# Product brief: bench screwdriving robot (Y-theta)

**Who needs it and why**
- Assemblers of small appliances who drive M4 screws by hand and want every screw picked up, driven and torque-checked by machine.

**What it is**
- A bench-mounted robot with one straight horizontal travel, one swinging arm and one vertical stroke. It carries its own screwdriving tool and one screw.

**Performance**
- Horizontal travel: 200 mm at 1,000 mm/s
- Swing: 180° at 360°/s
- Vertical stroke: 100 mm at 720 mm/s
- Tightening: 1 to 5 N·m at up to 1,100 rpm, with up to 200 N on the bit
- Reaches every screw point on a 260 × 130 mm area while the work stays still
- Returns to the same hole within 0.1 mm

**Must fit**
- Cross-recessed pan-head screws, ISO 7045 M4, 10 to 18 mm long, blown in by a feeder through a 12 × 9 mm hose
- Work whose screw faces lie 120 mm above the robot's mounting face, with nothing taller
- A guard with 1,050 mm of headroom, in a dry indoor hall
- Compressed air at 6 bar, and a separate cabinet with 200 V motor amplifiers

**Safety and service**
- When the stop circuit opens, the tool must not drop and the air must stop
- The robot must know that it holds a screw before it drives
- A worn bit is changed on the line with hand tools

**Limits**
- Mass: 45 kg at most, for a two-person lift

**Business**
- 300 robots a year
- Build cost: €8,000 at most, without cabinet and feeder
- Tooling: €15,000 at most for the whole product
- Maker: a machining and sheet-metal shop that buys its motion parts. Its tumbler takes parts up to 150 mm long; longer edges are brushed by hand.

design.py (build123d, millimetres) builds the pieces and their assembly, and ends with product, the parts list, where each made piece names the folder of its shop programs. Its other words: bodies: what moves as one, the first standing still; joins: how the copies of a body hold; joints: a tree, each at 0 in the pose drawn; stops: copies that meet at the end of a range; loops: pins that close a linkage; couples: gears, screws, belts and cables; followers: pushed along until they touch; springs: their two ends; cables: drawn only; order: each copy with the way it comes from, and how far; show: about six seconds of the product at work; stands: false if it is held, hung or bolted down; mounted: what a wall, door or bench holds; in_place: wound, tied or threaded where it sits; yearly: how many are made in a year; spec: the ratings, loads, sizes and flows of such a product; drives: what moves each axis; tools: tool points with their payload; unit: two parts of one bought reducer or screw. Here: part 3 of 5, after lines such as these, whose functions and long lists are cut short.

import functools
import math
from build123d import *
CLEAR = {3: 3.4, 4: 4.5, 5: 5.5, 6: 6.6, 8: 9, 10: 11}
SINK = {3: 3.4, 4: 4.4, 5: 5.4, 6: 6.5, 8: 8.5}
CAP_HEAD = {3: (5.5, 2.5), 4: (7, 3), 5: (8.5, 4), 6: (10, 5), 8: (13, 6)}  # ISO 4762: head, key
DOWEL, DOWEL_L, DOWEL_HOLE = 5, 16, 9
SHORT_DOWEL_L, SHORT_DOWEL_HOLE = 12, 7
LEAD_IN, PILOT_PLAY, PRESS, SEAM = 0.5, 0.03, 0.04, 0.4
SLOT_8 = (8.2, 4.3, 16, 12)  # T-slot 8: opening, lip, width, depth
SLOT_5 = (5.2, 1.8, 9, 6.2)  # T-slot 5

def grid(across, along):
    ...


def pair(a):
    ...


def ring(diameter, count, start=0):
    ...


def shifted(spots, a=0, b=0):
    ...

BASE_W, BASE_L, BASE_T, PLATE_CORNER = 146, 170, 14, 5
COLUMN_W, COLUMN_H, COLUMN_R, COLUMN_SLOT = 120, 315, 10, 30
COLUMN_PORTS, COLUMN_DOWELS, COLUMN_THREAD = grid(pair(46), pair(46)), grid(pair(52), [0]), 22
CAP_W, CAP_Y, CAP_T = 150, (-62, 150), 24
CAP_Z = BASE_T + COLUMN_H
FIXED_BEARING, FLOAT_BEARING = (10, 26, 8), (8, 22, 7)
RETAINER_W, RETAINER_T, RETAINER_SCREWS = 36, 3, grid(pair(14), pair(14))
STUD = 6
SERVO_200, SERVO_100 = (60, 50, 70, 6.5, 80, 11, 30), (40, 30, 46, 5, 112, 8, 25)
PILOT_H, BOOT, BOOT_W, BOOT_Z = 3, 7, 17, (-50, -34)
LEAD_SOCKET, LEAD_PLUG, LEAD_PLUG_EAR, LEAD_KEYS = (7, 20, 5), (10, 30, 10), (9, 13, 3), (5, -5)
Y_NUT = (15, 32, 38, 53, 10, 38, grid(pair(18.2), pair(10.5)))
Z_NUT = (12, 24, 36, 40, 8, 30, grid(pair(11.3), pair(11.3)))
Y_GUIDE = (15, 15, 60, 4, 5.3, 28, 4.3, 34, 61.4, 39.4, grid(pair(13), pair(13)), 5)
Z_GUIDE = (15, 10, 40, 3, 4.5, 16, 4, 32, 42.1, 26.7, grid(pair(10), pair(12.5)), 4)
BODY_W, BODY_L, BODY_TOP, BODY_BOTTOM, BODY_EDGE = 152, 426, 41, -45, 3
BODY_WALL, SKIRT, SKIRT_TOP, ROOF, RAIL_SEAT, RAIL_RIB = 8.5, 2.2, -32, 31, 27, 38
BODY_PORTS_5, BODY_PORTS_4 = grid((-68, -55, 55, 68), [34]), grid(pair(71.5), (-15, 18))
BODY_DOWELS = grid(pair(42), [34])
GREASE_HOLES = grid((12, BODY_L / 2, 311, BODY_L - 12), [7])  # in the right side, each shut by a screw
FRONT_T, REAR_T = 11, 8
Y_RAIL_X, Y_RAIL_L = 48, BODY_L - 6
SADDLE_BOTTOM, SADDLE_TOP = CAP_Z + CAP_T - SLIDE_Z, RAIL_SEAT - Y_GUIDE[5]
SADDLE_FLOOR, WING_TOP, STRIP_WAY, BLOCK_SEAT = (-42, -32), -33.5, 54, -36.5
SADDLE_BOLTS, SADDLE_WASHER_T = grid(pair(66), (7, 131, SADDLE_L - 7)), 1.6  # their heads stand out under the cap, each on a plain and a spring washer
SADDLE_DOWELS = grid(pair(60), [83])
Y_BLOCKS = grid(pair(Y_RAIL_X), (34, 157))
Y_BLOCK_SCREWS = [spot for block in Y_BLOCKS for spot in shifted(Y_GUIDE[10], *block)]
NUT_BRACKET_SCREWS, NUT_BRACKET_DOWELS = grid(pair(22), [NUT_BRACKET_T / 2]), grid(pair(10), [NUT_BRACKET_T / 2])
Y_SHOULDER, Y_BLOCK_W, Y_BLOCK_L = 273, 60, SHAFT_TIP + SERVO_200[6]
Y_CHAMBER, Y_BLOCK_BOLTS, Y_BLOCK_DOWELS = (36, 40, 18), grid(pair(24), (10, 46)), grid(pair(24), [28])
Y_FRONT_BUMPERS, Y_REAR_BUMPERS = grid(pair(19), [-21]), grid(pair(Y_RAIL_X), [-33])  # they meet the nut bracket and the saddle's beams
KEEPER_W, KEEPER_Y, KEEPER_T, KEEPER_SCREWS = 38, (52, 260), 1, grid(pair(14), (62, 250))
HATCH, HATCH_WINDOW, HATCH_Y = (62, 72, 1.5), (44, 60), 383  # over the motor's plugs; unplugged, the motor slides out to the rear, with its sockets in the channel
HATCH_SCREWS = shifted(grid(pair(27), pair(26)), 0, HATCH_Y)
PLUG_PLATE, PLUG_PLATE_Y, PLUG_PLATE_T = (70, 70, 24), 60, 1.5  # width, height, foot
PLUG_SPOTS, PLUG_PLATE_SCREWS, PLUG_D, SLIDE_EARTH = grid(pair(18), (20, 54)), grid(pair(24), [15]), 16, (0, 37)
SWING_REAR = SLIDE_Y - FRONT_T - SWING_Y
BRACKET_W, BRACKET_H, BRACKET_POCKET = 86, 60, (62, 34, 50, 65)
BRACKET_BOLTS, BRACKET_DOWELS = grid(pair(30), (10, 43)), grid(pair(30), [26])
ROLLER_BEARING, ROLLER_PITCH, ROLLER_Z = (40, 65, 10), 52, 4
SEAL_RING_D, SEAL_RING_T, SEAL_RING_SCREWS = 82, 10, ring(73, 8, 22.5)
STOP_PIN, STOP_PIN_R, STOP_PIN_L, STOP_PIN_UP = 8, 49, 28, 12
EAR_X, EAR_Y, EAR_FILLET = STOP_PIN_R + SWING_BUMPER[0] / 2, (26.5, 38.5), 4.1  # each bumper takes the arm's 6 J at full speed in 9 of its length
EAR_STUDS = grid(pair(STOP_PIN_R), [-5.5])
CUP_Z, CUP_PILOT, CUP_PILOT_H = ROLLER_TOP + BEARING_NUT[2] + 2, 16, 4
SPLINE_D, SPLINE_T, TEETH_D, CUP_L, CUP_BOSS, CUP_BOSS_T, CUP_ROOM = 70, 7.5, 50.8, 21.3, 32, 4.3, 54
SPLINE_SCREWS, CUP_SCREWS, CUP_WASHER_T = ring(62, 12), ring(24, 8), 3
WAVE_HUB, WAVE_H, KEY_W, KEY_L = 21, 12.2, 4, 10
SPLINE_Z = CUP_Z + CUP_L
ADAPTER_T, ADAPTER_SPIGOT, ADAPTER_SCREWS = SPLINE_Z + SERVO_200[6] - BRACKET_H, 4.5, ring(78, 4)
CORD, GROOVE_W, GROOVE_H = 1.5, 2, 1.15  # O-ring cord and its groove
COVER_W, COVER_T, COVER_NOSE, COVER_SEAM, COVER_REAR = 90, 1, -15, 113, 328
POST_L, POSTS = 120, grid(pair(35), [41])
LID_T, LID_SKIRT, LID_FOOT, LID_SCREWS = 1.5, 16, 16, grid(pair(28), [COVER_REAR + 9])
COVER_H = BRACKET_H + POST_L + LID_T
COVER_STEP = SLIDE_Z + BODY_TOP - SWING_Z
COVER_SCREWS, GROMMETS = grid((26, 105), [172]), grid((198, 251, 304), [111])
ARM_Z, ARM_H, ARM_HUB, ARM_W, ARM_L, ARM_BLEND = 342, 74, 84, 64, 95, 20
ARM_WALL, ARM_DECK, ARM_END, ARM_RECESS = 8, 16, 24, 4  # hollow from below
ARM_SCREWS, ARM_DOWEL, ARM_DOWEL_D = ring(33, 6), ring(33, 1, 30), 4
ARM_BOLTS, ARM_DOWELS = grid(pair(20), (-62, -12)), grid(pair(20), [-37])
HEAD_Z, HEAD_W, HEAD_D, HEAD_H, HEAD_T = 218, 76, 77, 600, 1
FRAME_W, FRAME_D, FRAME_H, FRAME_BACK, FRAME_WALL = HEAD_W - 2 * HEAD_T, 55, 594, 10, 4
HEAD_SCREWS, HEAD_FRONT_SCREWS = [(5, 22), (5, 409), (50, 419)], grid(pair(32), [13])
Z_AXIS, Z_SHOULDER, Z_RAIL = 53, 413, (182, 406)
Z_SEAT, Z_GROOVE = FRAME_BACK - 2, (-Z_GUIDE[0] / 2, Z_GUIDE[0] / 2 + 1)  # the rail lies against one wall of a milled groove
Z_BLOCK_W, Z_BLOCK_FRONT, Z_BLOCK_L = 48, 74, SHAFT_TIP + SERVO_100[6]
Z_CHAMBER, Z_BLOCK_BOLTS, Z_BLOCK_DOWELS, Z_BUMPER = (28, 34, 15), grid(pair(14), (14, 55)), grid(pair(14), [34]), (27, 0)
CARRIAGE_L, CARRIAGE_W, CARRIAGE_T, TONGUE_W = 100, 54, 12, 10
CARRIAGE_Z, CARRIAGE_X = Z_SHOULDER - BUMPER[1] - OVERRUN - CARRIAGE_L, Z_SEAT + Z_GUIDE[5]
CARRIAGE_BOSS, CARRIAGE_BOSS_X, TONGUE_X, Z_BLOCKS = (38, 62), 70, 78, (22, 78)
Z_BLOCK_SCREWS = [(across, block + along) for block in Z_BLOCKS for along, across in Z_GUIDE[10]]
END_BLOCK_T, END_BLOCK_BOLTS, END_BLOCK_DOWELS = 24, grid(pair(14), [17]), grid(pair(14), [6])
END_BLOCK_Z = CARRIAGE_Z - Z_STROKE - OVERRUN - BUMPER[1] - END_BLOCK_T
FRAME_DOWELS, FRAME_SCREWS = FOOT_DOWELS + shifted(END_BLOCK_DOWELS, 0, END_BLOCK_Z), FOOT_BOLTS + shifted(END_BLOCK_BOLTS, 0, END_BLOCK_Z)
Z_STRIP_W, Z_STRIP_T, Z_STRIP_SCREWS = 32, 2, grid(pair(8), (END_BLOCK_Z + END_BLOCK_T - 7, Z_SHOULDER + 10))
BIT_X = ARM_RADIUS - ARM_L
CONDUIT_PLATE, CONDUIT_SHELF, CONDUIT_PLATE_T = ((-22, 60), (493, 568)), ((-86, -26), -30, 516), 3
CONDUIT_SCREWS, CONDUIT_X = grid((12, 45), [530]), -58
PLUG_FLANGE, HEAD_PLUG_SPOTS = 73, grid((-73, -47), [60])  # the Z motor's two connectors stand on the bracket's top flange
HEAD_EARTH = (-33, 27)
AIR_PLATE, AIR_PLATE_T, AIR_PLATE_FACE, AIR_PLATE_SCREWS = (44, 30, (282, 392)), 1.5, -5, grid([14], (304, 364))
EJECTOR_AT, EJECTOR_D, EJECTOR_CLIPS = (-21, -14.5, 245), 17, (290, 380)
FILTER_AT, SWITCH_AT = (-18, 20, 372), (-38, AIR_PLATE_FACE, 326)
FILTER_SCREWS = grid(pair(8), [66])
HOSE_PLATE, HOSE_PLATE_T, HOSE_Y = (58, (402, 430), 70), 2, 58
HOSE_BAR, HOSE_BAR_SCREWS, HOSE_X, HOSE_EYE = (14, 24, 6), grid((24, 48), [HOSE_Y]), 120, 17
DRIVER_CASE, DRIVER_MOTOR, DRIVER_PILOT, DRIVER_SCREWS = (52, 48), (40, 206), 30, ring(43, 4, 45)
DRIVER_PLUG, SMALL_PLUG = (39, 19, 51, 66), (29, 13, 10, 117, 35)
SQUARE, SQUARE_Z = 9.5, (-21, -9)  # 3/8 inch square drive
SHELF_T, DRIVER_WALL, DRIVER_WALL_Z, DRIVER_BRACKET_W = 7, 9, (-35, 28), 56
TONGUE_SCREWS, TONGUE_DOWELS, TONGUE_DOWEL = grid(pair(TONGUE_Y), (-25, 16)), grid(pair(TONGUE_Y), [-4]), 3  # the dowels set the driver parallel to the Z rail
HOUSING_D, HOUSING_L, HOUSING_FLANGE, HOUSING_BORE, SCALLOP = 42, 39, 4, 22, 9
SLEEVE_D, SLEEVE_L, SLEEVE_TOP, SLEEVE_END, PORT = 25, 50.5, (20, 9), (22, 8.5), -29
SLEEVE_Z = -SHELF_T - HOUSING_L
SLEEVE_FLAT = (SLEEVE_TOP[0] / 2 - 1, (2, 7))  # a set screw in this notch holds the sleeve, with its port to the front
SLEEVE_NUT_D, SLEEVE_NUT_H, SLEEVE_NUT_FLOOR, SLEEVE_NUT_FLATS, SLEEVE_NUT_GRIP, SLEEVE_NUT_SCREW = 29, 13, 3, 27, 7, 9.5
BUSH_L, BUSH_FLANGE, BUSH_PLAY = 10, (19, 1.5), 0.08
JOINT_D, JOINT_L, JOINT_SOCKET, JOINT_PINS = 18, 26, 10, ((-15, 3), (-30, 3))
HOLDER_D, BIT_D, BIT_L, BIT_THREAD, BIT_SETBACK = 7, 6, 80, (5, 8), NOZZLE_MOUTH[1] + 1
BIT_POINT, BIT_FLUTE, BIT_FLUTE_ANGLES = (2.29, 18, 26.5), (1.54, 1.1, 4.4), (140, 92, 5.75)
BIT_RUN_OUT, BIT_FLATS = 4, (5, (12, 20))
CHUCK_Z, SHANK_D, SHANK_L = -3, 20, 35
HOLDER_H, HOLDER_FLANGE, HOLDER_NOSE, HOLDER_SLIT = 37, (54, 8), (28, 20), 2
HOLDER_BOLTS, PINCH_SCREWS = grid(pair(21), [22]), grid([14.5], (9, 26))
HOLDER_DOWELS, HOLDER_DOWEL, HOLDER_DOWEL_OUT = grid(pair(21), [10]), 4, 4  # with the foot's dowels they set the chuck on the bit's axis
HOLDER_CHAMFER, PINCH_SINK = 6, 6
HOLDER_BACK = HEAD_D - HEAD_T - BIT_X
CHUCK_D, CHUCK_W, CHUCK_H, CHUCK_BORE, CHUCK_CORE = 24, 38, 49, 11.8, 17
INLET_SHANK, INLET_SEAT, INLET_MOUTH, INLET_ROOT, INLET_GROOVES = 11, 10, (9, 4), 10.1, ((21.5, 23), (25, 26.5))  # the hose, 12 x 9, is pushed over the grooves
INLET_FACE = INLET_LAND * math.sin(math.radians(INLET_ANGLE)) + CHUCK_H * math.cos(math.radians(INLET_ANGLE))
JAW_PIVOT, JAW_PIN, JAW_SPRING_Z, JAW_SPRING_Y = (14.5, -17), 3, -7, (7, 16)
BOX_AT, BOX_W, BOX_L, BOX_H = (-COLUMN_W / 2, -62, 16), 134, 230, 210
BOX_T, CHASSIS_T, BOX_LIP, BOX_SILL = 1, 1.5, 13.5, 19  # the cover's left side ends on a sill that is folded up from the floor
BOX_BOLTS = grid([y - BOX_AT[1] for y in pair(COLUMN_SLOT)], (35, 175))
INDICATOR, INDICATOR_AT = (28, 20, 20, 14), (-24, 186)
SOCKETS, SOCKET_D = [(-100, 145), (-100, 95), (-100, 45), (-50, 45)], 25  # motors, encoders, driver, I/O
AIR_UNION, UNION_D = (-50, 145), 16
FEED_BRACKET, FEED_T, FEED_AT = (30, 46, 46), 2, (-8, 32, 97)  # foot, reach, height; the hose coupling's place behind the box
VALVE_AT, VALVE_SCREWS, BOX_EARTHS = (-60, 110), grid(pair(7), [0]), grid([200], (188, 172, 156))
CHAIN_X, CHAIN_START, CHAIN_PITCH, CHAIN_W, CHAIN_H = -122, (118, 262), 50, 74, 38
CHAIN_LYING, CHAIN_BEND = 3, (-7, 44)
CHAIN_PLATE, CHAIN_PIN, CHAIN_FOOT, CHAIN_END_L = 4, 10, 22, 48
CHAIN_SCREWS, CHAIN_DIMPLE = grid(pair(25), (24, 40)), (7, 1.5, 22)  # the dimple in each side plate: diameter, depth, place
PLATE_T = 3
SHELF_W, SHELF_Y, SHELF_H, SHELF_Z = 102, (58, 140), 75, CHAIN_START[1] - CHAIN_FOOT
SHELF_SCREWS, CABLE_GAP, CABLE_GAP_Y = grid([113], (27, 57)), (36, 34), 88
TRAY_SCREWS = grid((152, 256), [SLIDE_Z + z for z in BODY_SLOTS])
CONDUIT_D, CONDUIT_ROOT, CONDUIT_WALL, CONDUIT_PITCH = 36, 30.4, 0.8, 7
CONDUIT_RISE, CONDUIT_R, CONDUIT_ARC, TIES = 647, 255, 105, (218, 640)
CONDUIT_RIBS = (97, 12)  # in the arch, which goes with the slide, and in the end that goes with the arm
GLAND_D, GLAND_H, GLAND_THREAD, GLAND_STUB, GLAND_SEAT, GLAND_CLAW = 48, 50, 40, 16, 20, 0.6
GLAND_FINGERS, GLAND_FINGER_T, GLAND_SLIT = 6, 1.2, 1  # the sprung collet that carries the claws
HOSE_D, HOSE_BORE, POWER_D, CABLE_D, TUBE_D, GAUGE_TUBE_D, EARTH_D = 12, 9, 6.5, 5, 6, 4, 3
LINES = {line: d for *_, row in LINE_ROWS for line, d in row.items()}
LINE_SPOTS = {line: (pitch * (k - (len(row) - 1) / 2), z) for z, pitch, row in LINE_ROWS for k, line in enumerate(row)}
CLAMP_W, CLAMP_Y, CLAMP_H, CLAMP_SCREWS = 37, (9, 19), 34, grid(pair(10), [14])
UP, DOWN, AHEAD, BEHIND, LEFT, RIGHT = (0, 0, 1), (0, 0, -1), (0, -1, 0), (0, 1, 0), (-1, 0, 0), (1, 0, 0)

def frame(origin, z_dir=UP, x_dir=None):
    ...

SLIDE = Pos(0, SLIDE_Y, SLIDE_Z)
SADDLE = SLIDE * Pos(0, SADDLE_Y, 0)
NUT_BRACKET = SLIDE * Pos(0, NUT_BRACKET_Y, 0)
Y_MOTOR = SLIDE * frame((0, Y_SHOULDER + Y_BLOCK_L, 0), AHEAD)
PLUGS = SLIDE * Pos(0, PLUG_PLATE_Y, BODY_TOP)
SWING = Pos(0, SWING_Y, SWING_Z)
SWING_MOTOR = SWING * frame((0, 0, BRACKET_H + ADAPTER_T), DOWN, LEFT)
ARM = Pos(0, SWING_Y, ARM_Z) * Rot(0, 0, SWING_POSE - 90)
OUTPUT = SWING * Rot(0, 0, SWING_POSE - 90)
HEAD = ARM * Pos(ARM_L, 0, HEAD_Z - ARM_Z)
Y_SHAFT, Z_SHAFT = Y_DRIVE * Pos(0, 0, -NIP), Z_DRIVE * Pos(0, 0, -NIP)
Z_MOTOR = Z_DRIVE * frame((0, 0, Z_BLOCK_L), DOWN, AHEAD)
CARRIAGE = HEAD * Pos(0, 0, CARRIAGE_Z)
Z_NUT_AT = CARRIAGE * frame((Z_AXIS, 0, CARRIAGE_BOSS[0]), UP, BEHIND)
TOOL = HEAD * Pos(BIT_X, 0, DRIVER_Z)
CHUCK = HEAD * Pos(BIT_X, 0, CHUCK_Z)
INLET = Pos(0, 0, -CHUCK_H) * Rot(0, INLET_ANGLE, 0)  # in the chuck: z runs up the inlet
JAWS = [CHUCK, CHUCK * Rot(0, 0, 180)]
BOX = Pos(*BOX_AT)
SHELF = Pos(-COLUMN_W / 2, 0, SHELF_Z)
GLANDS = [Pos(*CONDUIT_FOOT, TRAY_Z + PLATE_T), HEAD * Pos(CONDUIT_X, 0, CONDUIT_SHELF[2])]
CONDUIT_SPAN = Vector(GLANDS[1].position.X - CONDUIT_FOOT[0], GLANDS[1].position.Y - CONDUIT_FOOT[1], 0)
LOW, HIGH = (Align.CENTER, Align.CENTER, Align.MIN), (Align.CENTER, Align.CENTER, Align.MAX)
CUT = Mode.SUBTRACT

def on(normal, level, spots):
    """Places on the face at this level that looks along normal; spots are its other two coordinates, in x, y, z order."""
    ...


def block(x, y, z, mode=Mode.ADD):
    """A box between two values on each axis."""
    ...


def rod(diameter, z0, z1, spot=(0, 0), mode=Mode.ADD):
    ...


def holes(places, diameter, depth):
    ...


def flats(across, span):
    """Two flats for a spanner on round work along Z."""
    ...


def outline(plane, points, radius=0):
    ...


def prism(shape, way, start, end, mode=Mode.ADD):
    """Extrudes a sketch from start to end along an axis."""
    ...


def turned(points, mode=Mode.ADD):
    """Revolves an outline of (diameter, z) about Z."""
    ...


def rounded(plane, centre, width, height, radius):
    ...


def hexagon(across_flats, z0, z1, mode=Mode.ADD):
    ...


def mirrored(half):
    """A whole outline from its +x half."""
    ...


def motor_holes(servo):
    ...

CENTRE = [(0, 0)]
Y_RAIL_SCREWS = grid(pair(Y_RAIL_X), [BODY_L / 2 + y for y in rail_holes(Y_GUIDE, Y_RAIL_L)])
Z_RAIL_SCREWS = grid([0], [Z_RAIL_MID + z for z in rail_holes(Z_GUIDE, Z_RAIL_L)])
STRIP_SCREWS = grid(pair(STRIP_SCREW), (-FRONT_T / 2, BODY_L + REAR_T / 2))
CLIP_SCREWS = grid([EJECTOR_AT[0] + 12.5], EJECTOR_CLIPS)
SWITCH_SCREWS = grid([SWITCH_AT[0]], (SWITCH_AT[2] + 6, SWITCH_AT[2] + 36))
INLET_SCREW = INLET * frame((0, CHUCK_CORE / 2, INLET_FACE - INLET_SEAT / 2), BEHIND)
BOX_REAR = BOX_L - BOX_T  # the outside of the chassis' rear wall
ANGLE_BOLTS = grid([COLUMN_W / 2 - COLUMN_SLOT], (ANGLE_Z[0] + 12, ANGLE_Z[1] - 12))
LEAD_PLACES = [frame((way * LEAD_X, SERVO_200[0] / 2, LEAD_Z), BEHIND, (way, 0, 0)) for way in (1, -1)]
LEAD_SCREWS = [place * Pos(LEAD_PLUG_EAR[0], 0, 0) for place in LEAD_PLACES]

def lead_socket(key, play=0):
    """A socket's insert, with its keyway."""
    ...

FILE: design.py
def make_servo(servo):
    size, pilot, _, flange, length, shaft, _ = servo
    with BuildPart() as case:
        prism(rounded(Plane.XY, (0, 0), size, size, 3), UP, -length, 0)
        rod(pilot - PILOT_PLAY, 0, PILOT_H)
        corner = (size - motor_holes(servo)[0][0] * 2) / 2 + 4.2
        for spot in grid(pair(size / 2), pair(size / 2)):
            prism(rounded(Plane.XY, spot, 2 * corner, 2 * corner, 4), UP, -length, -flange, CUT)
        holes(on(UP, 0, motor_holes(servo)), CLEAR[4], flange)
        if servo is SERVO_200:
            for place, key in zip(LEAD_PLACES, LEAD_KEYS):
                add(place * lead_socket(key))
            holes(LEAD_SCREWS, 3, STUD)
        else:
            block(pair(BOOT_W / 2), (size / 2, size / 2 + BOOT), BOOT_Z)  # lead outlets
        rod(shaft + 0.1, -20, PILOT_H, mode=CUT)
    return case.part


def make_servo_shaft(servo):
    diameter, length = servo[5:]
    with BuildPart() as shaft:
        turned([(0, -19.9), (diameter, -19.9), (diameter, length - 0.5), (diameter - 1, length), (0, length)])
        if servo is SERVO_200:
            holes(on(UP, length, CENTRE), 4, 10)
            block(pair(KEY_W / 2), (diameter / 2 - 2.5, diameter), (length - 1 - KEY_L, length - 1), CUT)
    return shaft.part


def make_key():
    with BuildPart() as key:
        block(pair(KEY_W / 2), (0, KEY_W), (0, KEY_L))
    return key.part


def make_roller_ring(outer):
    (bore, outside, width), p, h = ROLLER_BEARING, ROLLER_PITCH, 2.7
    with BuildPart() as ring_:
        if outer:
            turned([(p + 0.5, 0), (outside - 1, 0), (outside, 0.5), (outside, width - 0.5), (outside - 1, width), (p + 0.5, width), (p + 0.5, width / 2 + h), (p + 0.5 + 2 * h, width / 2), (p + 0.5, width / 2 - h)])
        else:
            turned([(bore + 1, 0), (p - 0.5, 0), (p - 0.5, width / 2 - h), (p, width / 2 - h), (p + 2 * h, width / 2), (p, width / 2 + h), (p - 0.5, width / 2 + h), (p - 0.5, width), (bore + 1, width), (bore, width - 0.5), (bore, 0.5)])
    return ring_.part


def make_lip_seal(seal):
    bore, outside, width = seal
    wall = (outside - bore) / 4
    with BuildPart() as lip:
        turned([(bore + wall, 0), (outside, 0), (outside, width), (outside - wall, width), (outside - wall, 0.25 * width), (bore + 1.8 * wall, 0.25 * width), (bore + 1.4 * wall, 0.8 * width),
                (bore + 0.5 * wall, 0.8 * width), (bore - 0.1, 0.6 * width)])
    return lip.part


def make_o_ring(bore):
    with BuildPart() as ring_:
        Torus((bore + CORD) / 2, CORD / 2)
    return ring_.part


def make_circular_spline():
    with BuildPart() as spline:
        turned([(TEETH_D + 0.1, 0), (SPLINE_D - 1.4, 0), (SPLINE_D - PILOT_PLAY, 0.7), (SPLINE_D - PILOT_PLAY, SPLINE_T - 0.7), (SPLINE_D - 1.4, SPLINE_T), (TEETH_D + 0.1, SPLINE_T)])
        holes(on(UP, SPLINE_T, SPLINE_SCREWS), CLEAR[3], SPLINE_T)
    return spline.part

def make_flexspline():
    d, low = TEETH_D - 0.4, -CUP_L
    with BuildPart() as cup:
        turned([(CUP_PILOT, low), (CUP_BOSS, low), (CUP_BOSS, low + 0.3), (d - 5, low + 0.3), (d - 0.6, low + 2.4), (d - 0.6, -0.6), (d, 0), (d, SPLINE_T), (d - 1.8, SPLINE_T),
                (d - 1.8, low + 2.7), (d - 5.5, low + 0.9), (CUP_BOSS, low + 0.9), (CUP_BOSS, low + CUP_BOSS_T), (CUP_PILOT, low + CUP_BOSS_T)])
        holes(on(UP, low + CUP_BOSS_T, CUP_SCREWS), CLEAR[5], CUP_BOSS_T)
    return cup.part


WAVE_SCREWS = on(AHEAD, -WAVE_HUB / 2, [(0, WAVE_H - 2.3)]) + on(RIGHT, WAVE_HUB / 2, [(0, WAVE_H - 2.3)])


def make_wave_generator():
    shaft, balls, top = SERVO_200[5], 0.82 * TEETH_D, SPLINE_T - 0.3
    with BuildPart() as wave:
        turned([(shaft, 0), (TEETH_D - 2.5, 0), (TEETH_D - 2.5, top), (balls + 3, top), (balls + 3, top / 2), (balls - 3, top / 2), (balls - 3, top), (WAVE_HUB + 1, top),
                (WAVE_HUB + 1, top - 2), (WAVE_HUB, top - 2), (WAVE_HUB, WAVE_H), (shaft, WAVE_H)])
        with Locations(*[(x, y, top / 2 + 0.3) for x, y in ring(balls, 23)]):
            Sphere(1.8)
        block(pair(KEY_W / 2), (0, shaft / 2 + 1.8), (0, WAVE_H), CUT)
        holes(WAVE_SCREWS, 3, WAVE_HUB / 2)
    return wave.part


# ======== Bought: driver and air parts ========

def make_driver_motor():
    (size, top), base = DRIVER_MOTOR, DRIVER_CASE[1]
    with BuildPart() as motor:
        rod(size + 2, base, base + 34)
        prism(rounded(Plane.XY, (0, 0), size + 2, size + 2, 3), UP, base + 34, base + 42)
        prism(rounded(Plane.XY, (0, 0), size, size, 4), UP, base + 42, top - 46)
        prism(rounded(Plane.XY, (0, 0), size - 3, size - 3, 4), UP, top - 46, top - 42)
        prism(rounded(Plane.XY, (0, 0), size, size, 5), UP, top - 42, top)
        chamfer(motor.edges().group_by(Axis.Z)[-1], 1.5)
        for spot in ring(size + 9, 4, 45):  # the heads of the flange's screws
            rod(CAP_HEAD[3][0], base + 31, base + 34, spot)
        x, diameter, low, length = DRIVER_PLUG  # the motor's plug, strapped to its side
        rod(diameter, low, low + length, (x, 0))
        block((0, x), pair(4), (base + 34, base + 42))
        block((0, SMALL_PLUG[0] - SMALL_PLUG[2] / 2), pair(SMALL_PLUG[1] + 2), (SMALL_PLUG[3] + 14, SMALL_PLUG[3] + 20))
    return motor.part


def make_driver_plug():
    _, _, diameter, _, length = SMALL_PLUG
    with BuildPart() as plug:
        turned([(0, 0), (diameter - 2, 0), (diameter, 3), (diameter, length - 3), (diameter - 2, length), (0, length)])
    return plug.part


def make_driver_gear_case():
    diameter, length = DRIVER_CASE
    with BuildPart() as case:
        turned([(14.1, -PILOT_H), (DRIVER_PILOT - PILOT_PLAY, -PILOT_H), (DRIVER_PILOT - PILOT_PLAY, 0), (diameter, 0), (diameter, length - 1), (diameter - 2, length), (0, length), (0, 25), (14.1, 25)])
        holes(on(DOWN, 0, DRIVER_SCREWS), 4, 11)
        holes([Rot(0, 0, -80) * place for place in on(RIGHT, diameter / 2, [(0, 11)])], 5, 3)
    return case.part


def make_driver_spindle():
    z, pin = JOINT_PINS[0]
    with BuildPart() as spindle:
        rod(14, SQUARE_Z[1], 24.9)
        block(pair(SQUARE / 2), pair(SQUARE / 2), SQUARE_Z)
        holes(on(RIGHT, SQUARE / 2, [(0, z)]), pin + 0.2, SQUARE)
    return spindle.part


def make_bit():  # a wear part: it is unscrewed below the chuck, with Z down, the nozzle off and the spindle pinned
    (thread, thread_l), (tip, blunt, cone), (core, floor_w, length) = BIT_THREAD, BIT_POINT, BIT_FLUTE
    floor, flank, rise = (math.tan(math.radians(angle / parts)) for angle, parts in zip(BIT_FLUTE_ANGLES, (2, 2, 1)))
    knee, top = tip / 2 * math.tan(math.radians(blunt)), BIT_L + thread_l
    half = [(floor_w / 2, floor_w / 2 / floor), (floor_w / 2 + BIT_D / 2 * flank, floor_w / 2 / floor + BIT_D / 2)]
    with BuildPart() as flute:
        for z, root in ((0, core / 2 - knee * rise), (knee + length, core / 2 + length * rise), (knee + length + BIT_RUN_OUT, BIT_D / 2 + 0.1)):
            add(outline(Plane((0, root, z)), [(0, 0), *mirrored(half)]))
        loft(ruled=True)
    with BuildPart() as bit:
        turned([(0, 0), (tip, knee), (BIT_D, knee + (BIT_D - tip) / 2 / math.tan(math.radians(cone))), (BIT_D, BIT_L), (thread - 1, BIT_L), (thread - 1, BIT_L + 1.5), (thread, BIT_L + 1.5),
                (thread, top - 0.5), (thread - 1, top), (0, top)])
        with PolarLocations(0, 4, start_angle=45):
            add(flute.part, mode=CUT)
        flats(*BIT_FLATS)
    return bit.part


def make_elbow():
    with BuildPart() as elbow:
        rod(5, -4, 0)
        hexagon(9, 0, 5)
        rod(9.5, 5, 17)
        with Locations(frame((0, 0, 12), RIGHT)):
            Cylinder(5.5, 17, align=LOW)
        holes([frame((17, 0, 12), RIGHT)], TUBE_D, 12)
        rod(2.5, -4, 13, mode=CUT)
        holes([frame((17, 0, 12), RIGHT)], 2.5, 17.5)
    return elbow.part


EJECTOR_L, EJECTOR_PORT, EJECTOR_BOSS, FILTER_L = 188, 157, 12, 82
SWITCH_BODY, SWITCH_PORT, SWITCH_PLUG = (11, 14, 42), (-20, 21, 30), (10, 26, 8, 6)  # the port's elbow: y, z, its mouth; the plug: diameter, length, thread and its length


def make_ejector():
    d = EJECTOR_D
    suction, gauge = on(BEHIND, EJECTOR_BOSS, [(0, EJECTOR_PORT)]), on(AHEAD, -EJECTOR_BOSS, [(0, EJECTOR_PORT)])
    with BuildPart() as ejector:
        turned([(0, 0), (d - 7, 0), (d - 3, 3), (d - 3, 40), (d, 40), (d, 78), (d - 3, 78), (d - 3, 82), (d, 82), (d, 98), (d - 4, 98), (d - 4, 108), (d, 108), (d, 164),
                (d - 4, 168), (d - 4, EJECTOR_L - 6), (d - 7, EJECTOR_L), (0, EJECTOR_L)])
        hexagon(d - 3, EJECTOR_L - 18, EJECTOR_L - 8)  # the supply's fitting
        for port, tube in ((suction, TUBE_D), (gauge, GAUGE_TUBE_D)):  # both open into the suction chamber
            with Locations(*port):
                Cylinder(tube / 2 + 2, EJECTOR_BOSS, align=HIGH)
            holes(port, tube, 8)
        holes(suction, 2.5, 2 * EJECTOR_BOSS)
    return ejector.part


def make_p_clip():
    y = AIR_PLATE_FACE - EJECTOR_AT[1]
    with BuildPart() as clip:
        rod(2 * y, -4, 4)
        block((0, 16.5), (y - 2, y), pair(4))
        rod(EJECTOR_D, -4, 4, mode=CUT)
        holes(on(BEHIND, y, [(CLIP_SCREWS[0][0] - EJECTOR_AT[0], 0)]), CLEAR[3], 2)
    return clip.part


def make_vacuum_filter():
    with BuildPart() as bowl:
        turned([(0, 0), (22, 0), (22, 7), (17, 7), (17, 30), (20, 30), (20, 58), (11, 58), (11, FILTER_L), (0, FILTER_L)])
        block((-10, -FILTER_AT[0]), pair(12), (58, 74))
        holes(on(LEFT, -10, FILTER_SCREWS), CLEAR[3], 10 - FILTER_AT[0])
    return bowl.part


def make_vacuum_switch():
    (width, depth, height), (y, z, mouth), (*_, thread, thread_l) = SWITCH_BODY, SWITCH_PORT, SWITCH_PLUG
    with BuildPart() as switch:
        prism(rounded(Plane.XZ, (0, height / 2), width, height, 1), BEHIND, -depth, 0)
        rod(thread, height, height + thread_l, (0, -depth / 2))
        with Locations(*on(AHEAD, -depth, [(0, z)])):  # the port's elbow
            Cylinder(3, -depth - y, align=LOW)
        rod(GAUGE_TUBE_D + 4, z - 4, mouth, (0, y))
        holes(on(UP, mouth, [(0, y)]), GAUGE_TUBE_D, 8)
        holes(on(BEHIND, 0, shifted(SWITCH_SCREWS, -SWITCH_AT[0], -SWITCH_AT[2])), CLEAR[3], depth)
    return switch.part


def make_switch_plug():
    diameter, length, thread, thread_l = SWITCH_PLUG
    with BuildPart() as plug:
        turned([(thread, 0), (diameter, 0), (diameter, 9), (diameter - 1.5, 9), (diameter - 1.5, length - 8), (5, length), (0, length), (0, thread_l + 0.5), (thread, thread_l + 0.5)])
    return plug.part


VALVE_H, VALVE_PORTS = 27, grid([0], pair(14))


def make_valve():
    with BuildPart() as valve:
        block(pair(11), pair(22), (0, VALVE_H))
        prism(rounded(Plane.XZ, (0, 15), 20, 26, 4), BEHIND, 22, 52)
        for spot in VALVE_PORTS:
            rod(12, VALVE_H, VALVE_H + 14, spot)
        holes(on(UP, VALVE_H, VALVE_SCREWS), CLEAR[3], VALVE_H)
    return valve.part


# ======== Bought: sockets, grommets, chain and conduit ========

SOCKET_IN, SOCKET_OUT, SOCKET_FLOOR, PLUG_L = 16, 16, 6, 34


def socket_keys(thread, key, play=0, mode=Mode.ADD):
    """The main key, and a second one at the angle that codes the connector."""
    for angle in (0, key):
        with Locations(Rot(0, 0, angle) * Pos(0, thread / 2 - 3.2 - play, SOCKET_FLOOR)):
            Box(2 + 2 * play, 2, SOCKET_OUT - SOCKET_FLOOR, align=(Align.CENTER, Align.MIN, Align.MIN), mode=mode)


def make_socket(thread, sheet, key):  # it is crimped to its lead, and goes in from behind the sheet
    with BuildPart() as socket:
        turned([(0, -SOCKET_IN), (thread - 2, -SOCKET_IN), (thread - 2, -sheet - 3), (thread + 5, -sheet - 3), (thread + 5, -sheet), (thread, -sheet), (thread, SOCKET_OUT),
                (thread - 4, SOCKET_OUT), (thread - 4, SOCKET_FLOOR), (0, SOCKET_FLOOR)])
        socket_keys(thread, key)
    return socket.part


def make_plug(thread, key):
    nose, ring_d, mouth, back = thread - 4.2, thread + 4, SOCKET_FLOOR + 2, SOCKET_OUT + 5
    with BuildPart() as plug:
        turned([(0, SOCKET_FLOOR + 0.5), (nose, SOCKET_FLOOR + 0.5), (nose, SOCKET_OUT), (thread, SOCKET_OUT), (thread, mouth), (ring_d, mouth), (ring_d, back - 1), (ring_d - 2, back),
                (thread, back), (thread, PLUG_L - 2), (thread - 2, PLUG_L), (0, PLUG_L)])
        with BuildPart(mode=CUT):
            socket_keys(thread, key, 0.1)
    return plug.part


def make_union(tube, bore):
    with BuildPart() as union:
        rod(UNION_D, -SOCKET_IN, 0)
        hexagon(UNION_D + 3, 0, 5)
        rod(UNION_D - 1, 5, SOCKET_OUT)
        rod(bore, -SOCKET_IN, SOCKET_OUT, mode=CUT)
        holes(on(UP, SOCKET_OUT, CENTRE) + on(DOWN, -SOCKET_IN, CENTRE), tube, SOCKET_IN - 2)
    return union.part


def make_ring_terminal():
    with BuildPart() as tag:
        rod(9, 0, 0.8)
        block((0, 12), pair(2), (0, 0.8))
        block((8, 16), pair(2), (0, 4))
        rod(4.3, 0, 0.8, mode=CUT)
    return tag.part


def make_indicator():
    width, height, hole_w, hole_h = INDICATOR
    with BuildPart() as lamp:
        extrude(rounded(Plane.XY, (0, 0), width, height, 1), 1.5)
        prism(rounded(Plane.XY, (0, 0), hole_w - 0.1, hole_h - 0.1, 1), UP, -16, 0)
        for way in pair(1):  # snap barbs
            block(pair(4), (0, way * (hole_h / 2 + 0.4)), (-BOX_T - 2, -BOX_T))
        holes(on(UP, 1.5, grid(pair(6), [0])), 8, 1)
    return lamp.part


def make_grommet(grommet, bore, sheet=1):
    rim, hole, height = grommet
    with BuildPart() as part:
        inside = [(bore, height), (bore, -sheet - 2)] if bore > hole / 2 else [(hole - 6, height), (hole - 9, 1), (bore, 1), (bore, -0.5), (hole - 6, -0.5), (hole - 6, -sheet - 2)]
        turned([(hole + 2, -sheet - 2), (hole + 4, -sheet), (hole, -sheet), (hole, 0), (rim, 0), (rim, height / 2), (rim - 3, height), *inside])
        if bore:  # split, to close round leads that have their plugs on
            block(pair(SEAM / 2), (0, rim), (-sheet - 2, height), CUT)
    return part.part


def make_cable_entry():  # lines the openings in shelf and roof, and grips each line
    (width, length), roof = CABLE_GAP, BOX_AT[2] + BOX_H - SHELF_Z
    with BuildPart() as entry:
        for more, low, high in ((0, roof - 5, 0), (4, roof, -PLATE_T), (1.6, 0, 1.5)):
            prism(rounded(Plane.XY, (0, 0), width + more, length + more, 4 + more / 2), UP, low, high)
        for line, (x, z) in LINE_SPOTS.items():
            rod(LINES[line], roof - 5, 1.5, (x, -z), CUT)
    return entry.part


def make_cable_clamp():  # grips each line where it leaves the chain's moving end
    with BuildPart() as clamp:
        block(pair(CLAMP_W / 2), CLAMP_Y, (-CHAIN_FOOT, CLAMP_H - CHAIN_FOOT))
        for line, spot in LINE_SPOTS.items():
            holes(on(BEHIND, CLAMP_Y[1], [spot]), LINES[line], CLAMP_Y[1] - CLAMP_Y[0])
        holes(on(DOWN, -CHAIN_FOOT, CLAMP_SCREWS), 4, 9)
    return clamp.part


def disc_x(diameter, y, x0, x1, mode=Mode.ADD):
    with Locations(frame((min(x0, x1), y, 0), RIGHT)):
        Cylinder(diameter / 2, abs(x1 - x0), align=LOW, mode=mode)


CHAIN_SIDE = CHAIN_W / 2
CHAIN_STEP = CHAIN_SIDE - CHAIN_PLATE - 0.3  # the inner plates' outside


@functools.cache
def make_chain_link():
    p, h, inner = CHAIN_PITCH, CHAIN_H / 2, CHAIN_STEP - CHAIN_PLATE
    with BuildPart() as link:
        for way in pair(1):
            block((way * inner, way * CHAIN_SIDE), (p / 4, 3 * p / 4), pair(h))
            block((way * (CHAIN_SIDE - CHAIN_PLATE), way * CHAIN_SIDE), (0, p / 2), pair(h))
            block((way * inner, way * CHAIN_STEP), (p / 2, p), pair(h))
            disc_x(CHAIN_H + 0.6, 0, way * inner, way * (CHAIN_SIDE - CHAIN_PLATE), CUT)
            disc_x(CHAIN_H + 0.6, p, way * CHAIN_STEP, way * CHAIN_SIDE, CUT)
            disc_x(CHAIN_H, 0, way * (CHAIN_SIDE - CHAIN_PLATE), way * CHAIN_SIDE)
            disc_x(CHAIN_H, p, way * inner, way * CHAIN_STEP)
            disc_x(CHAIN_PIN, 0, way * inner, way * CHAIN_SIDE, CUT)
            disc_x(CHAIN_PIN - 0.3, p, way * inner, way * (CHAIN_SIDE - 1))
            disc_x(CHAIN_DIMPLE[0], CHAIN_DIMPLE[2], way * (CHAIN_SIDE - CHAIN_DIMPLE[1]), way * CHAIN_SIDE, CUT)
            block(pair(inner), (p / 2 - 9, p / 2 + 9), (way * (h - 4), way * h))
    return link.part


def make_chain_run():
    with BuildPart() as links:
        with Locations(*[(0, k * CHAIN_PITCH, 0) for k in range(CHAIN_LYING)]):
            add(make_chain_link())
        for k in range(1, CHAIN_LYING):
            for way in pair(1):
                disc_x(CHAIN_PIN + 0.2, k * CHAIN_PITCH, way * CHAIN_STEP, way * (CHAIN_SIDE - 1))
    return links.part


def make_chain_end(fixed):
    """The fixed end's plates stand inside the first link and carry pins; the moving end's stand outside the last."""
    outside, thickness = (CHAIN_STEP, 2) if fixed else (CHAIN_SIDE, CHAIN_PLATE)
    plate = outline(Plane.YZ, [(-8, -CHAIN_FOOT), (CHAIN_END_L, -CHAIN_FOOT), (CHAIN_END_L, 3 - CHAIN_FOOT), (8, 16), (-8, 16), (-13, 8), (-13, -8)])
    with BuildPart() as end:
        block(pair(outside), (-8, CHAIN_END_L), (-CHAIN_FOOT, 2 - CHAIN_FOOT))
        block(pair(19), (8, CHAIN_END_L), (-CHAIN_FOOT, 0), CUT)
        for way in pair(1):
            prism(plate, RIGHT, *sorted((way * (outside - thickness), way * outside)))
            if fixed:
                disc_x(CHAIN_PIN - 0.3, 0, way * outside, way * CHAIN_SIDE)
            else:
                disc_x(CHAIN_PIN, 0, way * (outside - thickness), way * outside, CUT)
        holes(on(UP, 2 - CHAIN_FOOT, CHAIN_SCREWS), CLEAR[4], 2)
    return end.part


def make_gland():
    claw = GLAND_H - GLAND_SEAT + 2 * CONDUIT_PITCH  # it snaps into the conduit's second groove
    with BuildPart() as gland:
        turned([(CONDUIT_ROOT, -GLAND_STUB), (GLAND_THREAD, -GLAND_STUB), (GLAND_THREAD, 0), (GLAND_D, 0), (GLAND_D, 8), (GLAND_D - 2, 9), (GLAND_D - 2, GLAND_H - 12), (GLAND_D, GLAND_H - 11),
                (GLAND_D, GLAND_H), (CONDUIT_D, GLAND_H), (CONDUIT_D, claw + 1), (CONDUIT_D - 2 * GLAND_CLAW, claw), (CONDUIT_D - 2 * GLAND_CLAW, claw - 1.9), (CONDUIT_D, claw - 2.4),
                (CONDUIT_D, GLAND_H - GLAND_SEAT), (CONDUIT_ROOT, GLAND_H - GLAND_SEAT)])
        with BuildSketch(Plane.XY.offset(GLAND_H)):
            Circle(CONDUIT_D / 2 + GLAND_FINGER_T + GLAND_SLIT)
            Circle(CONDUIT_D / 2 + GLAND_FINGER_T, mode=CUT)
            with PolarLocations(CONDUIT_D / 2, GLAND_FINGERS):
                Rectangle(2 * GLAND_FINGER_T + GLAND_SLIT, GLAND_SLIT)
        extrude(amount=2 - GLAND_SEAT, mode=CUT)
    return gland.part


CONDUIT_TURN = math.radians(CONDUIT_ARC)
CONDUIT_R2 = (CONDUIT_SPAN.length - CONDUIT_R * (1 - math.cos(CONDUIT_TURN))) / (1 + math.cos(CONDUIT_TURN))
CONDUIT_ENDS = [gland.position.Z + GLAND_H - GLAND_SEAT for gland in GLANDS]
CONDUIT_RUNS = [CONDUIT_RISE - CONDUIT_ENDS[0], CONDUIT_R * CONDUIT_TURN, CONDUIT_R2 * (math.pi - CONDUIT_TURN), CONDUIT_RISE + (CONDUIT_R - CONDUIT_R2) * math.sin(CONDUIT_TURN) - CONDUIT_ENDS[1]]
CONDUIT_L = sum(CONDUIT_RUNS)
CONDUIT_FLEX = (CONDUIT_RIBS[0] * CONDUIT_PITCH, CONDUIT_L - CONDUIT_RIBS[1] * CONDUIT_PITCH)  # the length over the swing axis


def along_conduit(s):
    """The place s along the conduit's middle line: a riser, a wide arc, a tight arc and a drop; z runs along it."""
    rise, wide, tight = (min(max(s - sum(CONDUIT_RUNS[:k]), 0), CONDUIT_RUNS[k]) for k in range(3))
    a, b = wide / CONDUIT_R, wide / CONDUIT_R + tight / CONDUIT_R2
    x = CONDUIT_R * (1 - math.cos(a)) + CONDUIT_R2 * (math.cos(a) - math.cos(b))
    z = CONDUIT_ENDS[0] + rise + CONDUIT_R * math.sin(a) + CONDUIT_R2 * (math.sin(b) - math.sin(a)) - (s - rise - wide - tight)
    return Pos(x, 0, z) * Rot(0, math.degrees(b), 0)


def make_conduit(start, end):
    """A ribbed length of the conduit, from its gland on."""
    ribs = round(abs(end - start) / CONDUIT_PITCH)
    steps = [(start + (k + part) * (end - start) / ribs, d) for k in range(ribs) for part, d in ((0, CONDUIT_ROOT), (0.2, CONDUIT_D), (0.65, CONDUIT_D))] + [(end, CONDUIT_ROOT)]
    bore = [(s, d - 2 * CONDUIT_WALL) for s, d in steps]
    skins = [[Wire.make_circle(d / 2, Plane(along_conduit(s))) for s, d in rows] for rows in (steps, bore)]
    walls = [face for wires in skins for face in Shell.make_loft(wires, ruled=True).faces()]
    with BuildPart() as conduit:
        add(Solid(Shell(walls + [Face(skins[0][k], [skins[1][k]]) for k in (0, -1)])).fix(), clean=False)
    return conduit.part


# ======== Where the copies go ========

def within(unit, places):
    return [unit * place for place in places]


def toward(unit, direction):
    """A unit's direction in the world."""
    return [round(v, 6) for v in (unit * Pos(direction)).position - unit.position]


def point(unit, *spot):
    return [round(v, 3) for v in (unit * Pos(*spot)).position]


CAP = Pos(0, 0, CAP_Z)
SADDLE_SEATS = within(SADDLE, on(DOWN, SADDLE_BOTTOM - CAP_T, SADDLE_BOLTS))
Y_RAILS = [SLIDE * frame((x, BODY_L / 2, RAIL_SEAT), DOWN, BEHIND) for x in pair(Y_RAIL_X)]
Y_RUNNERS = [SADDLE * frame((x, y, RAIL_SEAT), DOWN, BEHIND) for x, y in Y_BLOCKS]
Z_RUNNERS = [CARRIAGE * frame((Z_SEAT, 0, z), RIGHT, UP) for z in Z_BLOCKS]
SHAFTS = [Y_SHAFT, Z_SHAFT]
Y_THREAD, Z_THREAD = Y_SHOULDER, Z_SHOULDER - END_BLOCK_Z - END_BLOCK_T
FIXED_BEARINGS = [shaft * Pos(0, 0, k * FIXED_BEARING[2]) for shaft in SHAFTS for k in range(2)]
FLOAT_BEARINGS = [shaft * Pos(0, 0, -length - FLOAT_BEARING[2]) for shaft, length in zip(SHAFTS, (Y_THREAD, Z_THREAD))]
FRONT_BLOCK, REAR_PLATE, END_BLOCK = SLIDE * Pos(0, -FRONT_T, 0), SLIDE * Pos(0, BODY_L, 0), HEAD * Pos(Z_AXIS, 0, END_BLOCK_Z)
Y_BUMPERS = within(SLIDE, on(BEHIND, 0, Y_FRONT_BUMPERS) + on(AHEAD, BODY_L, Y_REAR_BUMPERS))
Z_BUMPERS = within(HEAD, on(DOWN, Z_SHOULDER, [Z_BUMPER]) + on(UP, END_BLOCK_Z + END_BLOCK_T, [Z_BUMPER]))
SWING_BUMPERS = within(SWING, on(AHEAD, EAR_Y[0], EAR_STUDS))
SPLINE, ADAPTER = SWING * Pos(0, 0, SPLINE_Z), SWING * Pos(0, 0, BRACKET_H)
SIDE_GROMMETS = within(SWING, on(LEFT, -COVER_W / 2, GROMMETS))
PLUG_PLACES = within(PLUGS, on(BEHIND, 0, PLUG_SPOTS))
SOCKET_PLACES = within(BOX, on(BEHIND, BOX_REAR, SOCKETS))
HEAD_PLUGS = within(HEAD, on(UP, CONDUIT_PLATE[1][1], HEAD_PLUG_SPOTS))
# name: place, thread, sheet, second key's angle, contacts, the lines that end in it. No two are coded alike, so each takes only its own plug.
CONNECTORS = {
    "Harness socket": (SOCKET_PLACES[0], SOCKET_D, CHASSIS_T, 90, 14, ("Y power", "swing power", "Z power")),
    "Encoder socket": (SOCKET_PLACES[1], SOCKET_D, CHASSIS_T, 135, 24, ("Y encoder", "swing encoder", "Z encoder")),
    "Driver socket": (SOCKET_PLACES[2], SOCKET_D, CHASSIS_T, 180, 19, ("driver power", "driver encoder", "transducer")),
    "IO socket": (SOCKET_PLACES[3], SOCKET_D, CHASSIS_T, 225, 10, ()),
    "Motor socket": (PLUG_PLACES[0], PLUG_D, PLUG_PLATE_T, 45, 4, ("swing power",)),
    "Y motor socket": (PLUG_PLACES[3], PLUG_D, PLUG_PLATE_T, 90, 5, ("Y power",)),
    "Swing encoder socket": (PLUG_PLACES[2], PLUG_D, PLUG_PLATE_T, 135, 8, ("swing encoder",)),
    "Y encoder socket": (PLUG_PLACES[1], PLUG_D, PLUG_PLATE_T, 180, 8, ("Y encoder",)),
    "Z encoder socket": (HEAD_PLUGS[0], PLUG_D, CONDUIT_PLATE_T, 225, 8, ("Z encoder",)),
    "Z motor socket": (HEAD_PLUGS[1], PLUG_D, CONDUIT_PLATE_T, 270, 6, ("Z power", "brake")),
}
BOX_SOCKETS, SLIDE_SOCKETS, HEAD_SOCKETS = ([name for name, row in CONNECTORS.items() if row[0] in places] for places in (SOCKET_PLACES, PLUG_PLACES, HEAD_PLUGS))
SLIDE_PLUGS = {name.replace("socket", "plug"): name for name in SLIDE_SOCKETS}
SERVOS = [Y_MOTOR, SWING_MOTOR]
FEED = BOX * Pos(0, BOX_REAR, 0)
UNIONS = within(BOX, on(BEHIND, BOX_REAR, [AIR_UNION])) + [FEED * frame(FEED_AT, LEFT)]
PANEL_NUTS = [*PLUG_PLACES, *[place * frame((0, 0, -t), DOWN) for place, t in zip(UNIONS, (CHASSIS_T, FEED_T))], *HEAD_PLUGS]
# Earth studs, with x along the terminal: three in the box, one on the slide and one on the head
EARTHS = [*[BOX * frame((-CHASSIS_T, *spot), LEFT, AHEAD) for spot in BOX_EARTHS], PLUGS * frame((SLIDE_EARTH[0], 0, SLIDE_EARTH[1]), BEHIND, LEFT),
          HEAD * frame((*HEAD_EARTH, CONDUIT_SHELF[2] - CONDUIT_PLATE_T), DOWN, LEFT)]
EARTH_SHEETS = [CHASSIS_T] * len(BOX_EARTHS) + [PLUG_PLATE_T, CONDUIT_PLATE_T]
COLUMN_NUTS = [frame((-COLUMN_W / 2 + SLOT_8[1], BOX_AT[1] + y, BOX_AT[2] + z), LEFT, UP) for y, z in BOX_BOLTS] + [SHELF * frame((x, COLUMN_W / 2 - SLOT_8[1], z), BEHIND, UP) for x, z in ANGLE_BOLTS]
SLIDE_NUTS = on(LEFT, -BODY_W / 2 + SLOT_5[1], TRAY_SCREWS)
SLEEVE = TOOL * Pos(0, 0, SLEEVE_Z)
BUSHES = [SLEEVE * Pos(0, 0, -SLEEVE_L), CHUCK * frame((0, 0, SHANK_L), DOWN)]
SLEEVE_NUT = BUSHES[0] * Pos(0, 0, -BUSH_FLANGE[1] - SLEEVE_NUT_FLOOR)
ELBOW = SLEEVE * frame((SLEEVE_D / 2 - 1, 0, PORT), RIGHT, UP) * Rot(0, 0, 25)
INLET_AT = CHUCK * INLET * Pos(0, 0, INLET_FACE - INLET_SEAT)
EJECTOR, FILTER, SWITCH = (HEAD * Pos(*spot) for spot in (EJECTOR_AT, FILTER_AT, SWITCH_AT))
SWITCH_TOP = SWITCH * Pos(0, -SWITCH_BODY[1] / 2, SWITCH_BODY[2])
CAP_SCREW, BUTTON, GRUB, PIN, HARD_PIN, SPRING_PIN, CLINCH = "ISO4762", "ISO7380", "ISO4026", "ISO2338", "ISO8734", "ISO8750", "CLINCH"
DOWEL_IN, CLINCH_SHANK = DOWEL_L / 2, 0.9

# name: standard, size, length, places (z out of the work). Cap screws are class 12.9. Screws, fine threads and the bit are set with
# medium threadlocker, the bit at 5 N m so that it stays in when the driver reverses; earth studs and nozzle go in dry.
FASTENERS = {
    "Column foot screw": (CAP_SCREW, 8, 25, on(DOWN, SINK[8], COLUMN_PORTS)),
    "Column foot dowel": (PIN, DOWEL, DOWEL_L, on(UP, BASE_T - DOWEL_IN, COLUMN_DOWELS)),
    "Column dowel": (PIN, DOWEL, DOWEL_L, on(UP, CAP_Z - DOWEL_IN, COLUMN_DOWELS)),
    "Cap screw": (CAP_SCREW, 8, 35, within(CAP, on(UP, CAP_T - SINK[8], COLUMN_PORTS))),
    "Saddle dowel": (PIN, DOWEL, DOWEL_L, within(SADDLE, on(UP, SADDLE_BOTTOM - DOWEL_IN, SADDLE_DOWELS))),
    "Saddle bolt": (CAP_SCREW, 6, 35, [place * Pos(0, 0, 2 * SADDLE_WASHER_T) for place in SADDLE_SEATS]),
    "Y block screw": (CAP_SCREW, 4, 40, within(SADDLE, on(DOWN, BLOCK_SEAT, Y_BLOCK_SCREWS))),
    "Nut bracket dowel": (PIN, DOWEL, DOWEL_L, within(NUT_BRACKET, on(DOWN, SADDLE_FLOOR[1] + DOWEL_IN, NUT_BRACKET_DOWELS))),
    "Nut bracket screw": (CAP_SCREW, 5, 16, within(NUT_BRACKET, on(DOWN, SADDLE_FLOOR[0] + SINK[5], NUT_BRACKET_SCREWS))),
    "Y nut screw": (CAP_SCREW, 4, 20, within(NUT_BRACKET, on(AHEAD, SINK[4], Y_NUT[6]))),
    "Y rail screw": (CAP_SCREW, 4, 16, within(SLIDE, on(DOWN, RAIL_SEAT - Y_GUIDE[1] + Y_GUIDE[4], Y_RAIL_SCREWS))),
    "Y retainer screw": (BUTTON, 3, 8, within(Y_SHAFT, on(DOWN, -RETAINER_T, RETAINER_SCREWS))),
    "Y motor screw": (CAP_SCREW, 4, 12, within(Y_MOTOR, on(DOWN, -SERVO_200[3], motor_holes(SERVO_200)))),
    "Y motor block screw": (CAP_SCREW, 5, 16, within(SLIDE, on(UP, BODY_TOP - SINK[5], shifted(Y_BLOCK_BOLTS, 0, Y_SHOULDER)))),
    "Y motor block dowel": (PIN, DOWEL, SHORT_DOWEL_L, within(SLIDE, on(UP, ROOF - SHORT_DOWEL_L / 2, shifted(Y_BLOCK_DOWELS, 0, Y_SHOULDER)))),
    "Grease hole screw": (BUTTON, 4, 8, within(SLIDE, on(RIGHT, BODY_W / 2, GREASE_HOLES))),
    "Front block dowel": (PIN, DOWEL, DOWEL_L, within(SLIDE, on(AHEAD, DOWEL_IN, BODY_DOWELS))),

    "Keeper screw": (BUTTON, 3, 6, within(SLIDE, on(DOWN, ROOF - KEEPER_T, KEEPER_SCREWS))),
    "Front block screw": (CAP_SCREW, 5, 16, within(FRONT_BLOCK, on(AHEAD, SINK[5], BODY_PORTS_5))),
    "Front port screw": (BUTTON, 4, 20, within(FRONT_BLOCK, on(AHEAD, 0, BODY_PORTS_4))),
    "Rear port screw": (BUTTON, 4, 16, within(REAR_PLATE, on(BEHIND, REAR_T, BODY_PORTS_4))),
    "Y strip screw": (BUTTON, 3, 6, within(SLIDE, on(DOWN, BODY_BOTTOM, STRIP_SCREWS))),
    **{f"{axis} connector screw": (CAP_SCREW, 3, 8, [motor * place * Pos(0, 0, LEAD_PLUG_EAR[2]) for place in LEAD_SCREWS]) for axis, motor in zip(("Y", "Swing"), SERVOS)},
    "Y hatch screw": (BUTTON, 3, 6, within(SLIDE, on(UP, BODY_TOP + HATCH[2], HATCH_SCREWS))),
    "Plug plate screw": (BUTTON, 4, 8, within(PLUGS, on(UP, PLUG_PLATE_T, PLUG_PLATE_SCREWS))),
    "Swing bracket dowel": (PIN, DOWEL, DOWEL_L, within(SWING, on(BEHIND, SWING_REAR - DOWEL_IN, BRACKET_DOWELS))),
    "Swing bracket screw": (CAP_SCREW, 6, 16, within(SWING, on(BEHIND, SWING_REAR + FRONT_T - SINK[6], BRACKET_BOLTS))),
    "Seal ring screw": (CAP_SCREW, 3, 16, within(SWING, on(DOWN, SINK[3] - SEAL_RING_T, SEAL_RING_SCREWS))),
    "Circular spline screw": (CAP_SCREW, 3, 16, within(SPLINE, on(UP, SPLINE_T, SPLINE_SCREWS))),
    "Flexspline screw": (CAP_SCREW, 5, 16, within(OUTPUT, on(UP, CUP_Z + CUP_BOSS_T + CUP_WASHER_T, CUP_SCREWS))),
    "Wave set screw": (GRUB, 3, 5, within(SPLINE, WAVE_SCREWS)),
    "Wave end screw": (CAP_SCREW, 4, 10, within(SPLINE, on(DOWN, -1, CENTRE))),
    "Adapter screw": (CAP_SCREW, 4, 25, within(ADAPTER, on(UP, ADAPTER_T, ADAPTER_SCREWS))),
    "Swing motor screw": (CAP_SCREW, 4, 12, within(SWING_MOTOR, on(DOWN, -SERVO_200[3], motor_holes(SERVO_200)))),
    "Lid screw": (BUTTON, 4, 8, within(SWING, on(UP, COVER_H, POSTS) + on(UP, COVER_STEP + LID_T, LID_SCREWS))),
    "Lid nut": (CLINCH, 3, CLINCH_SHANK, within(SWING, on(RIGHT, COVER_T + LID_T - COVER_W / 2, COVER_SCREWS) + on(LEFT, COVER_W / 2 - COVER_T - LID_T, COVER_SCREWS))),
    "Swing cover screw": (BUTTON, 3, 5, within(SWING, on(LEFT, -COVER_W / 2, COVER_SCREWS) + on(RIGHT, COVER_W / 2, COVER_SCREWS))),
    "Arm dowel": (PIN, ARM_DOWEL_D, SHORT_DOWEL_L, within(ARM, on(UP, -ARM_RECESS - SHORT_DOWEL_L / 2, ARM_DOWEL))),
    "Stop pin": (HARD_PIN, STOP_PIN, STOP_PIN_L, within(ARM, on(UP, STOP_PIN_UP - STOP_PIN_L, [(STOP_PIN_R, 0)]))),
    "Arm screw": (CAP_SCREW, 5, 20, within(ARM, on(DOWN, -ARM_DECK, ARM_SCREWS))),
    "Frame dowel": (PIN, DOWEL, DOWEL_L, within(ARM, on(RIGHT, ARM_L - DOWEL_IN, ARM_DOWELS))),
    "Frame bolt": (CAP_SCREW, 6, 25, within(ARM, on(RIGHT, ARM_L + FRAME_BACK, ARM_BOLTS))),
    "Z rail screw": (CAP_SCREW, 3, 12, within(HEAD, on(RIGHT, Z_SEAT + Z_GUIDE[1] - Z_GUIDE[4], Z_RAIL_SCREWS))),
    "Z block screw": (CAP_SCREW, 3, 12, within(CARRIAGE, on(RIGHT, CARRIAGE_X + CARRIAGE_T - SINK[3], Z_BLOCK_SCREWS))),
    "Z nut screw": (CAP_SCREW, 4, 16, within(Z_NUT_AT, on(DOWN, -Z_NUT[4], Z_NUT[6]))),
    "Z retainer screw": (BUTTON, 3, 8, within(Z_SHAFT, on(DOWN, -RETAINER_T, RETAINER_SCREWS))),
    "Z motor screw": (CAP_SCREW, 4, 12, within(Z_MOTOR, on(DOWN, -SERVO_100[3], motor_holes(SERVO_100)))),
    "Frame block dowel": (PIN, DOWEL, DOWEL_L, within(HEAD, on(LEFT, FRAME_BACK + DOWEL_IN, FRAME_DOWELS))),
    "Frame block screw": (CAP_SCREW, 5, 16, within(HEAD, on(LEFT, SINK[5], FRAME_SCREWS))),
    "Z motor block dowel": (PIN, DOWEL, DOWEL_L, within(HEAD, on(LEFT, FRAME_BACK + DOWEL_IN, shifted(Z_BLOCK_DOWELS, 0, Z_SHOULDER)))),
    "Z motor block screw": (CAP_SCREW, 5, 16, within(HEAD, on(LEFT, SINK[5], shifted(Z_BLOCK_BOLTS, 0, Z_SHOULDER)))),
    "Z strip screw": (BUTTON, 3, 6, within(HEAD, on(RIGHT, Z_BLOCK_FRONT + Z_STRIP_T, Z_STRIP_SCREWS))),
    "Head cover screw": (BUTTON, 3, 6, within(HEAD, on(AHEAD, -HEAD_W / 2, HEAD_SCREWS) + on(BEHIND, HEAD_W / 2, HEAD_SCREWS[:1]) + on(RIGHT, HEAD_D, HEAD_FRONT_SCREWS))),
    "Hose bracket screw": (BUTTON, 3, 8, within(HEAD, on(BEHIND, HEAD_W / 2 + HOSE_PLATE_T, HEAD_SCREWS[1:]))),
    "Hose guide nut": (CLINCH, 4, CLINCH_SHANK, within(HEAD, on(DOWN, HOSE_PLATE[1][1] - HOSE_PLATE_T, HOSE_BAR_SCREWS))),
    "Hose guide screw": (BUTTON, 4, 10, within(HEAD, on(UP, HOSE_PLATE[1][1] + HOSE_BAR[2], HOSE_BAR_SCREWS))),
    "Conduit bracket screw": (BUTTON, 4, 8, within(HEAD, on(BEHIND, HEAD_W / 2 + CONDUIT_PLATE_T, CONDUIT_SCREWS))),
    "Air bracket screw": (BUTTON, 3, 8, within(HEAD, on(LEFT, -AIR_PLATE_T, AIR_PLATE_SCREWS))),
    "Air bracket nut": (CLINCH, 3, CLINCH_SHANK, within(HEAD, on(BEHIND, AIR_PLATE_FACE + AIR_PLATE_T, CLIP_SCREWS + SWITCH_SCREWS))),
    "Clip screw": (BUTTON, 3, 6, within(HEAD, on(AHEAD, AIR_PLATE_FACE - 2, CLIP_SCREWS))),
    "Switch screw": (CAP_SCREW, 3, 18, within(HEAD, on(AHEAD, SWITCH_AT[1] - SWITCH_BODY[1], SWITCH_SCREWS))),
    "Filter screw": (CAP_SCREW, 3, 35, within(FILTER, on(LEFT, -10, FILTER_SCREWS))),
    "Driver bracket dowel": (PIN, TONGUE_DOWEL, SHORT_DOWEL_L, within(TOOL, on(RIGHT, TONGUE_X - BIT_X - SHORT_DOWEL_L / 2, TONGUE_DOWELS))),
    "Driver bracket screw": (CAP_SCREW, 4, 12, within(TOOL, on(RIGHT, TONGUE_X - BIT_X + DRIVER_WALL - 5, TONGUE_SCREWS))),
    "Driver screw": (CAP_SCREW, 4, 20, within(TOOL, on(DOWN, -SHELF_T - HOUSING_FLANGE, DRIVER_SCREWS))),
    "Sleeve screw": (GRUB, 4, 12, within(SLEEVE, on(RIGHT, SLEEVE_FLAT[0] + 12, [(0, sum(SLEEVE_FLAT[1]) / 2)]))),
    "Sleeve nut screw": (GRUB, 3, 4, within(SLEEVE_NUT, on(AHEAD, -SLEEVE_END[0] / 2 - 4, [(0, SLEEVE_NUT_SCREW)]))),
    "Joint pin": (SPRING_PIN, JOINT_PINS[0][1], 16, within(TOOL, on(RIGHT, -8, [(0, JOINT_PINS[0][0])]))),
    "Holder pin": (SPRING_PIN, JOINT_PINS[1][1], 16, within(TOOL, on(RIGHT, -8, [(0, JOINT_PINS[1][0])]))),
    "Chuck holder dowel": (PIN, HOLDER_DOWEL, SHORT_DOWEL_L, within(CHUCK, on(RIGHT, HOLDER_BACK + HOLDER_DOWEL_OUT - SHORT_DOWEL_L, HOLDER_DOWELS))),
    "Chuck holder screw": (CAP_SCREW, 5, 20, within(CHUCK, on(RIGHT, HOLDER_BACK + HOLDER_FLANGE[1], HOLDER_BOLTS))),
    "Pinch screw": (CAP_SCREW, 4, 16, within(CHUCK, on(BEHIND, HOLDER_NOSE[0] / 2 - PINCH_SINK, PINCH_SCREWS))),
    "Jaw pin": (HARD_PIN, JAW_PIN, CHUCK_D, [jaw * place for jaw in JAWS for place in on(RIGHT, -CHUCK_D / 2, [JAW_PIVOT])]),
    "Inlet screw": (GRUB, 3, 3, [CHUCK * INLET_SCREW]),
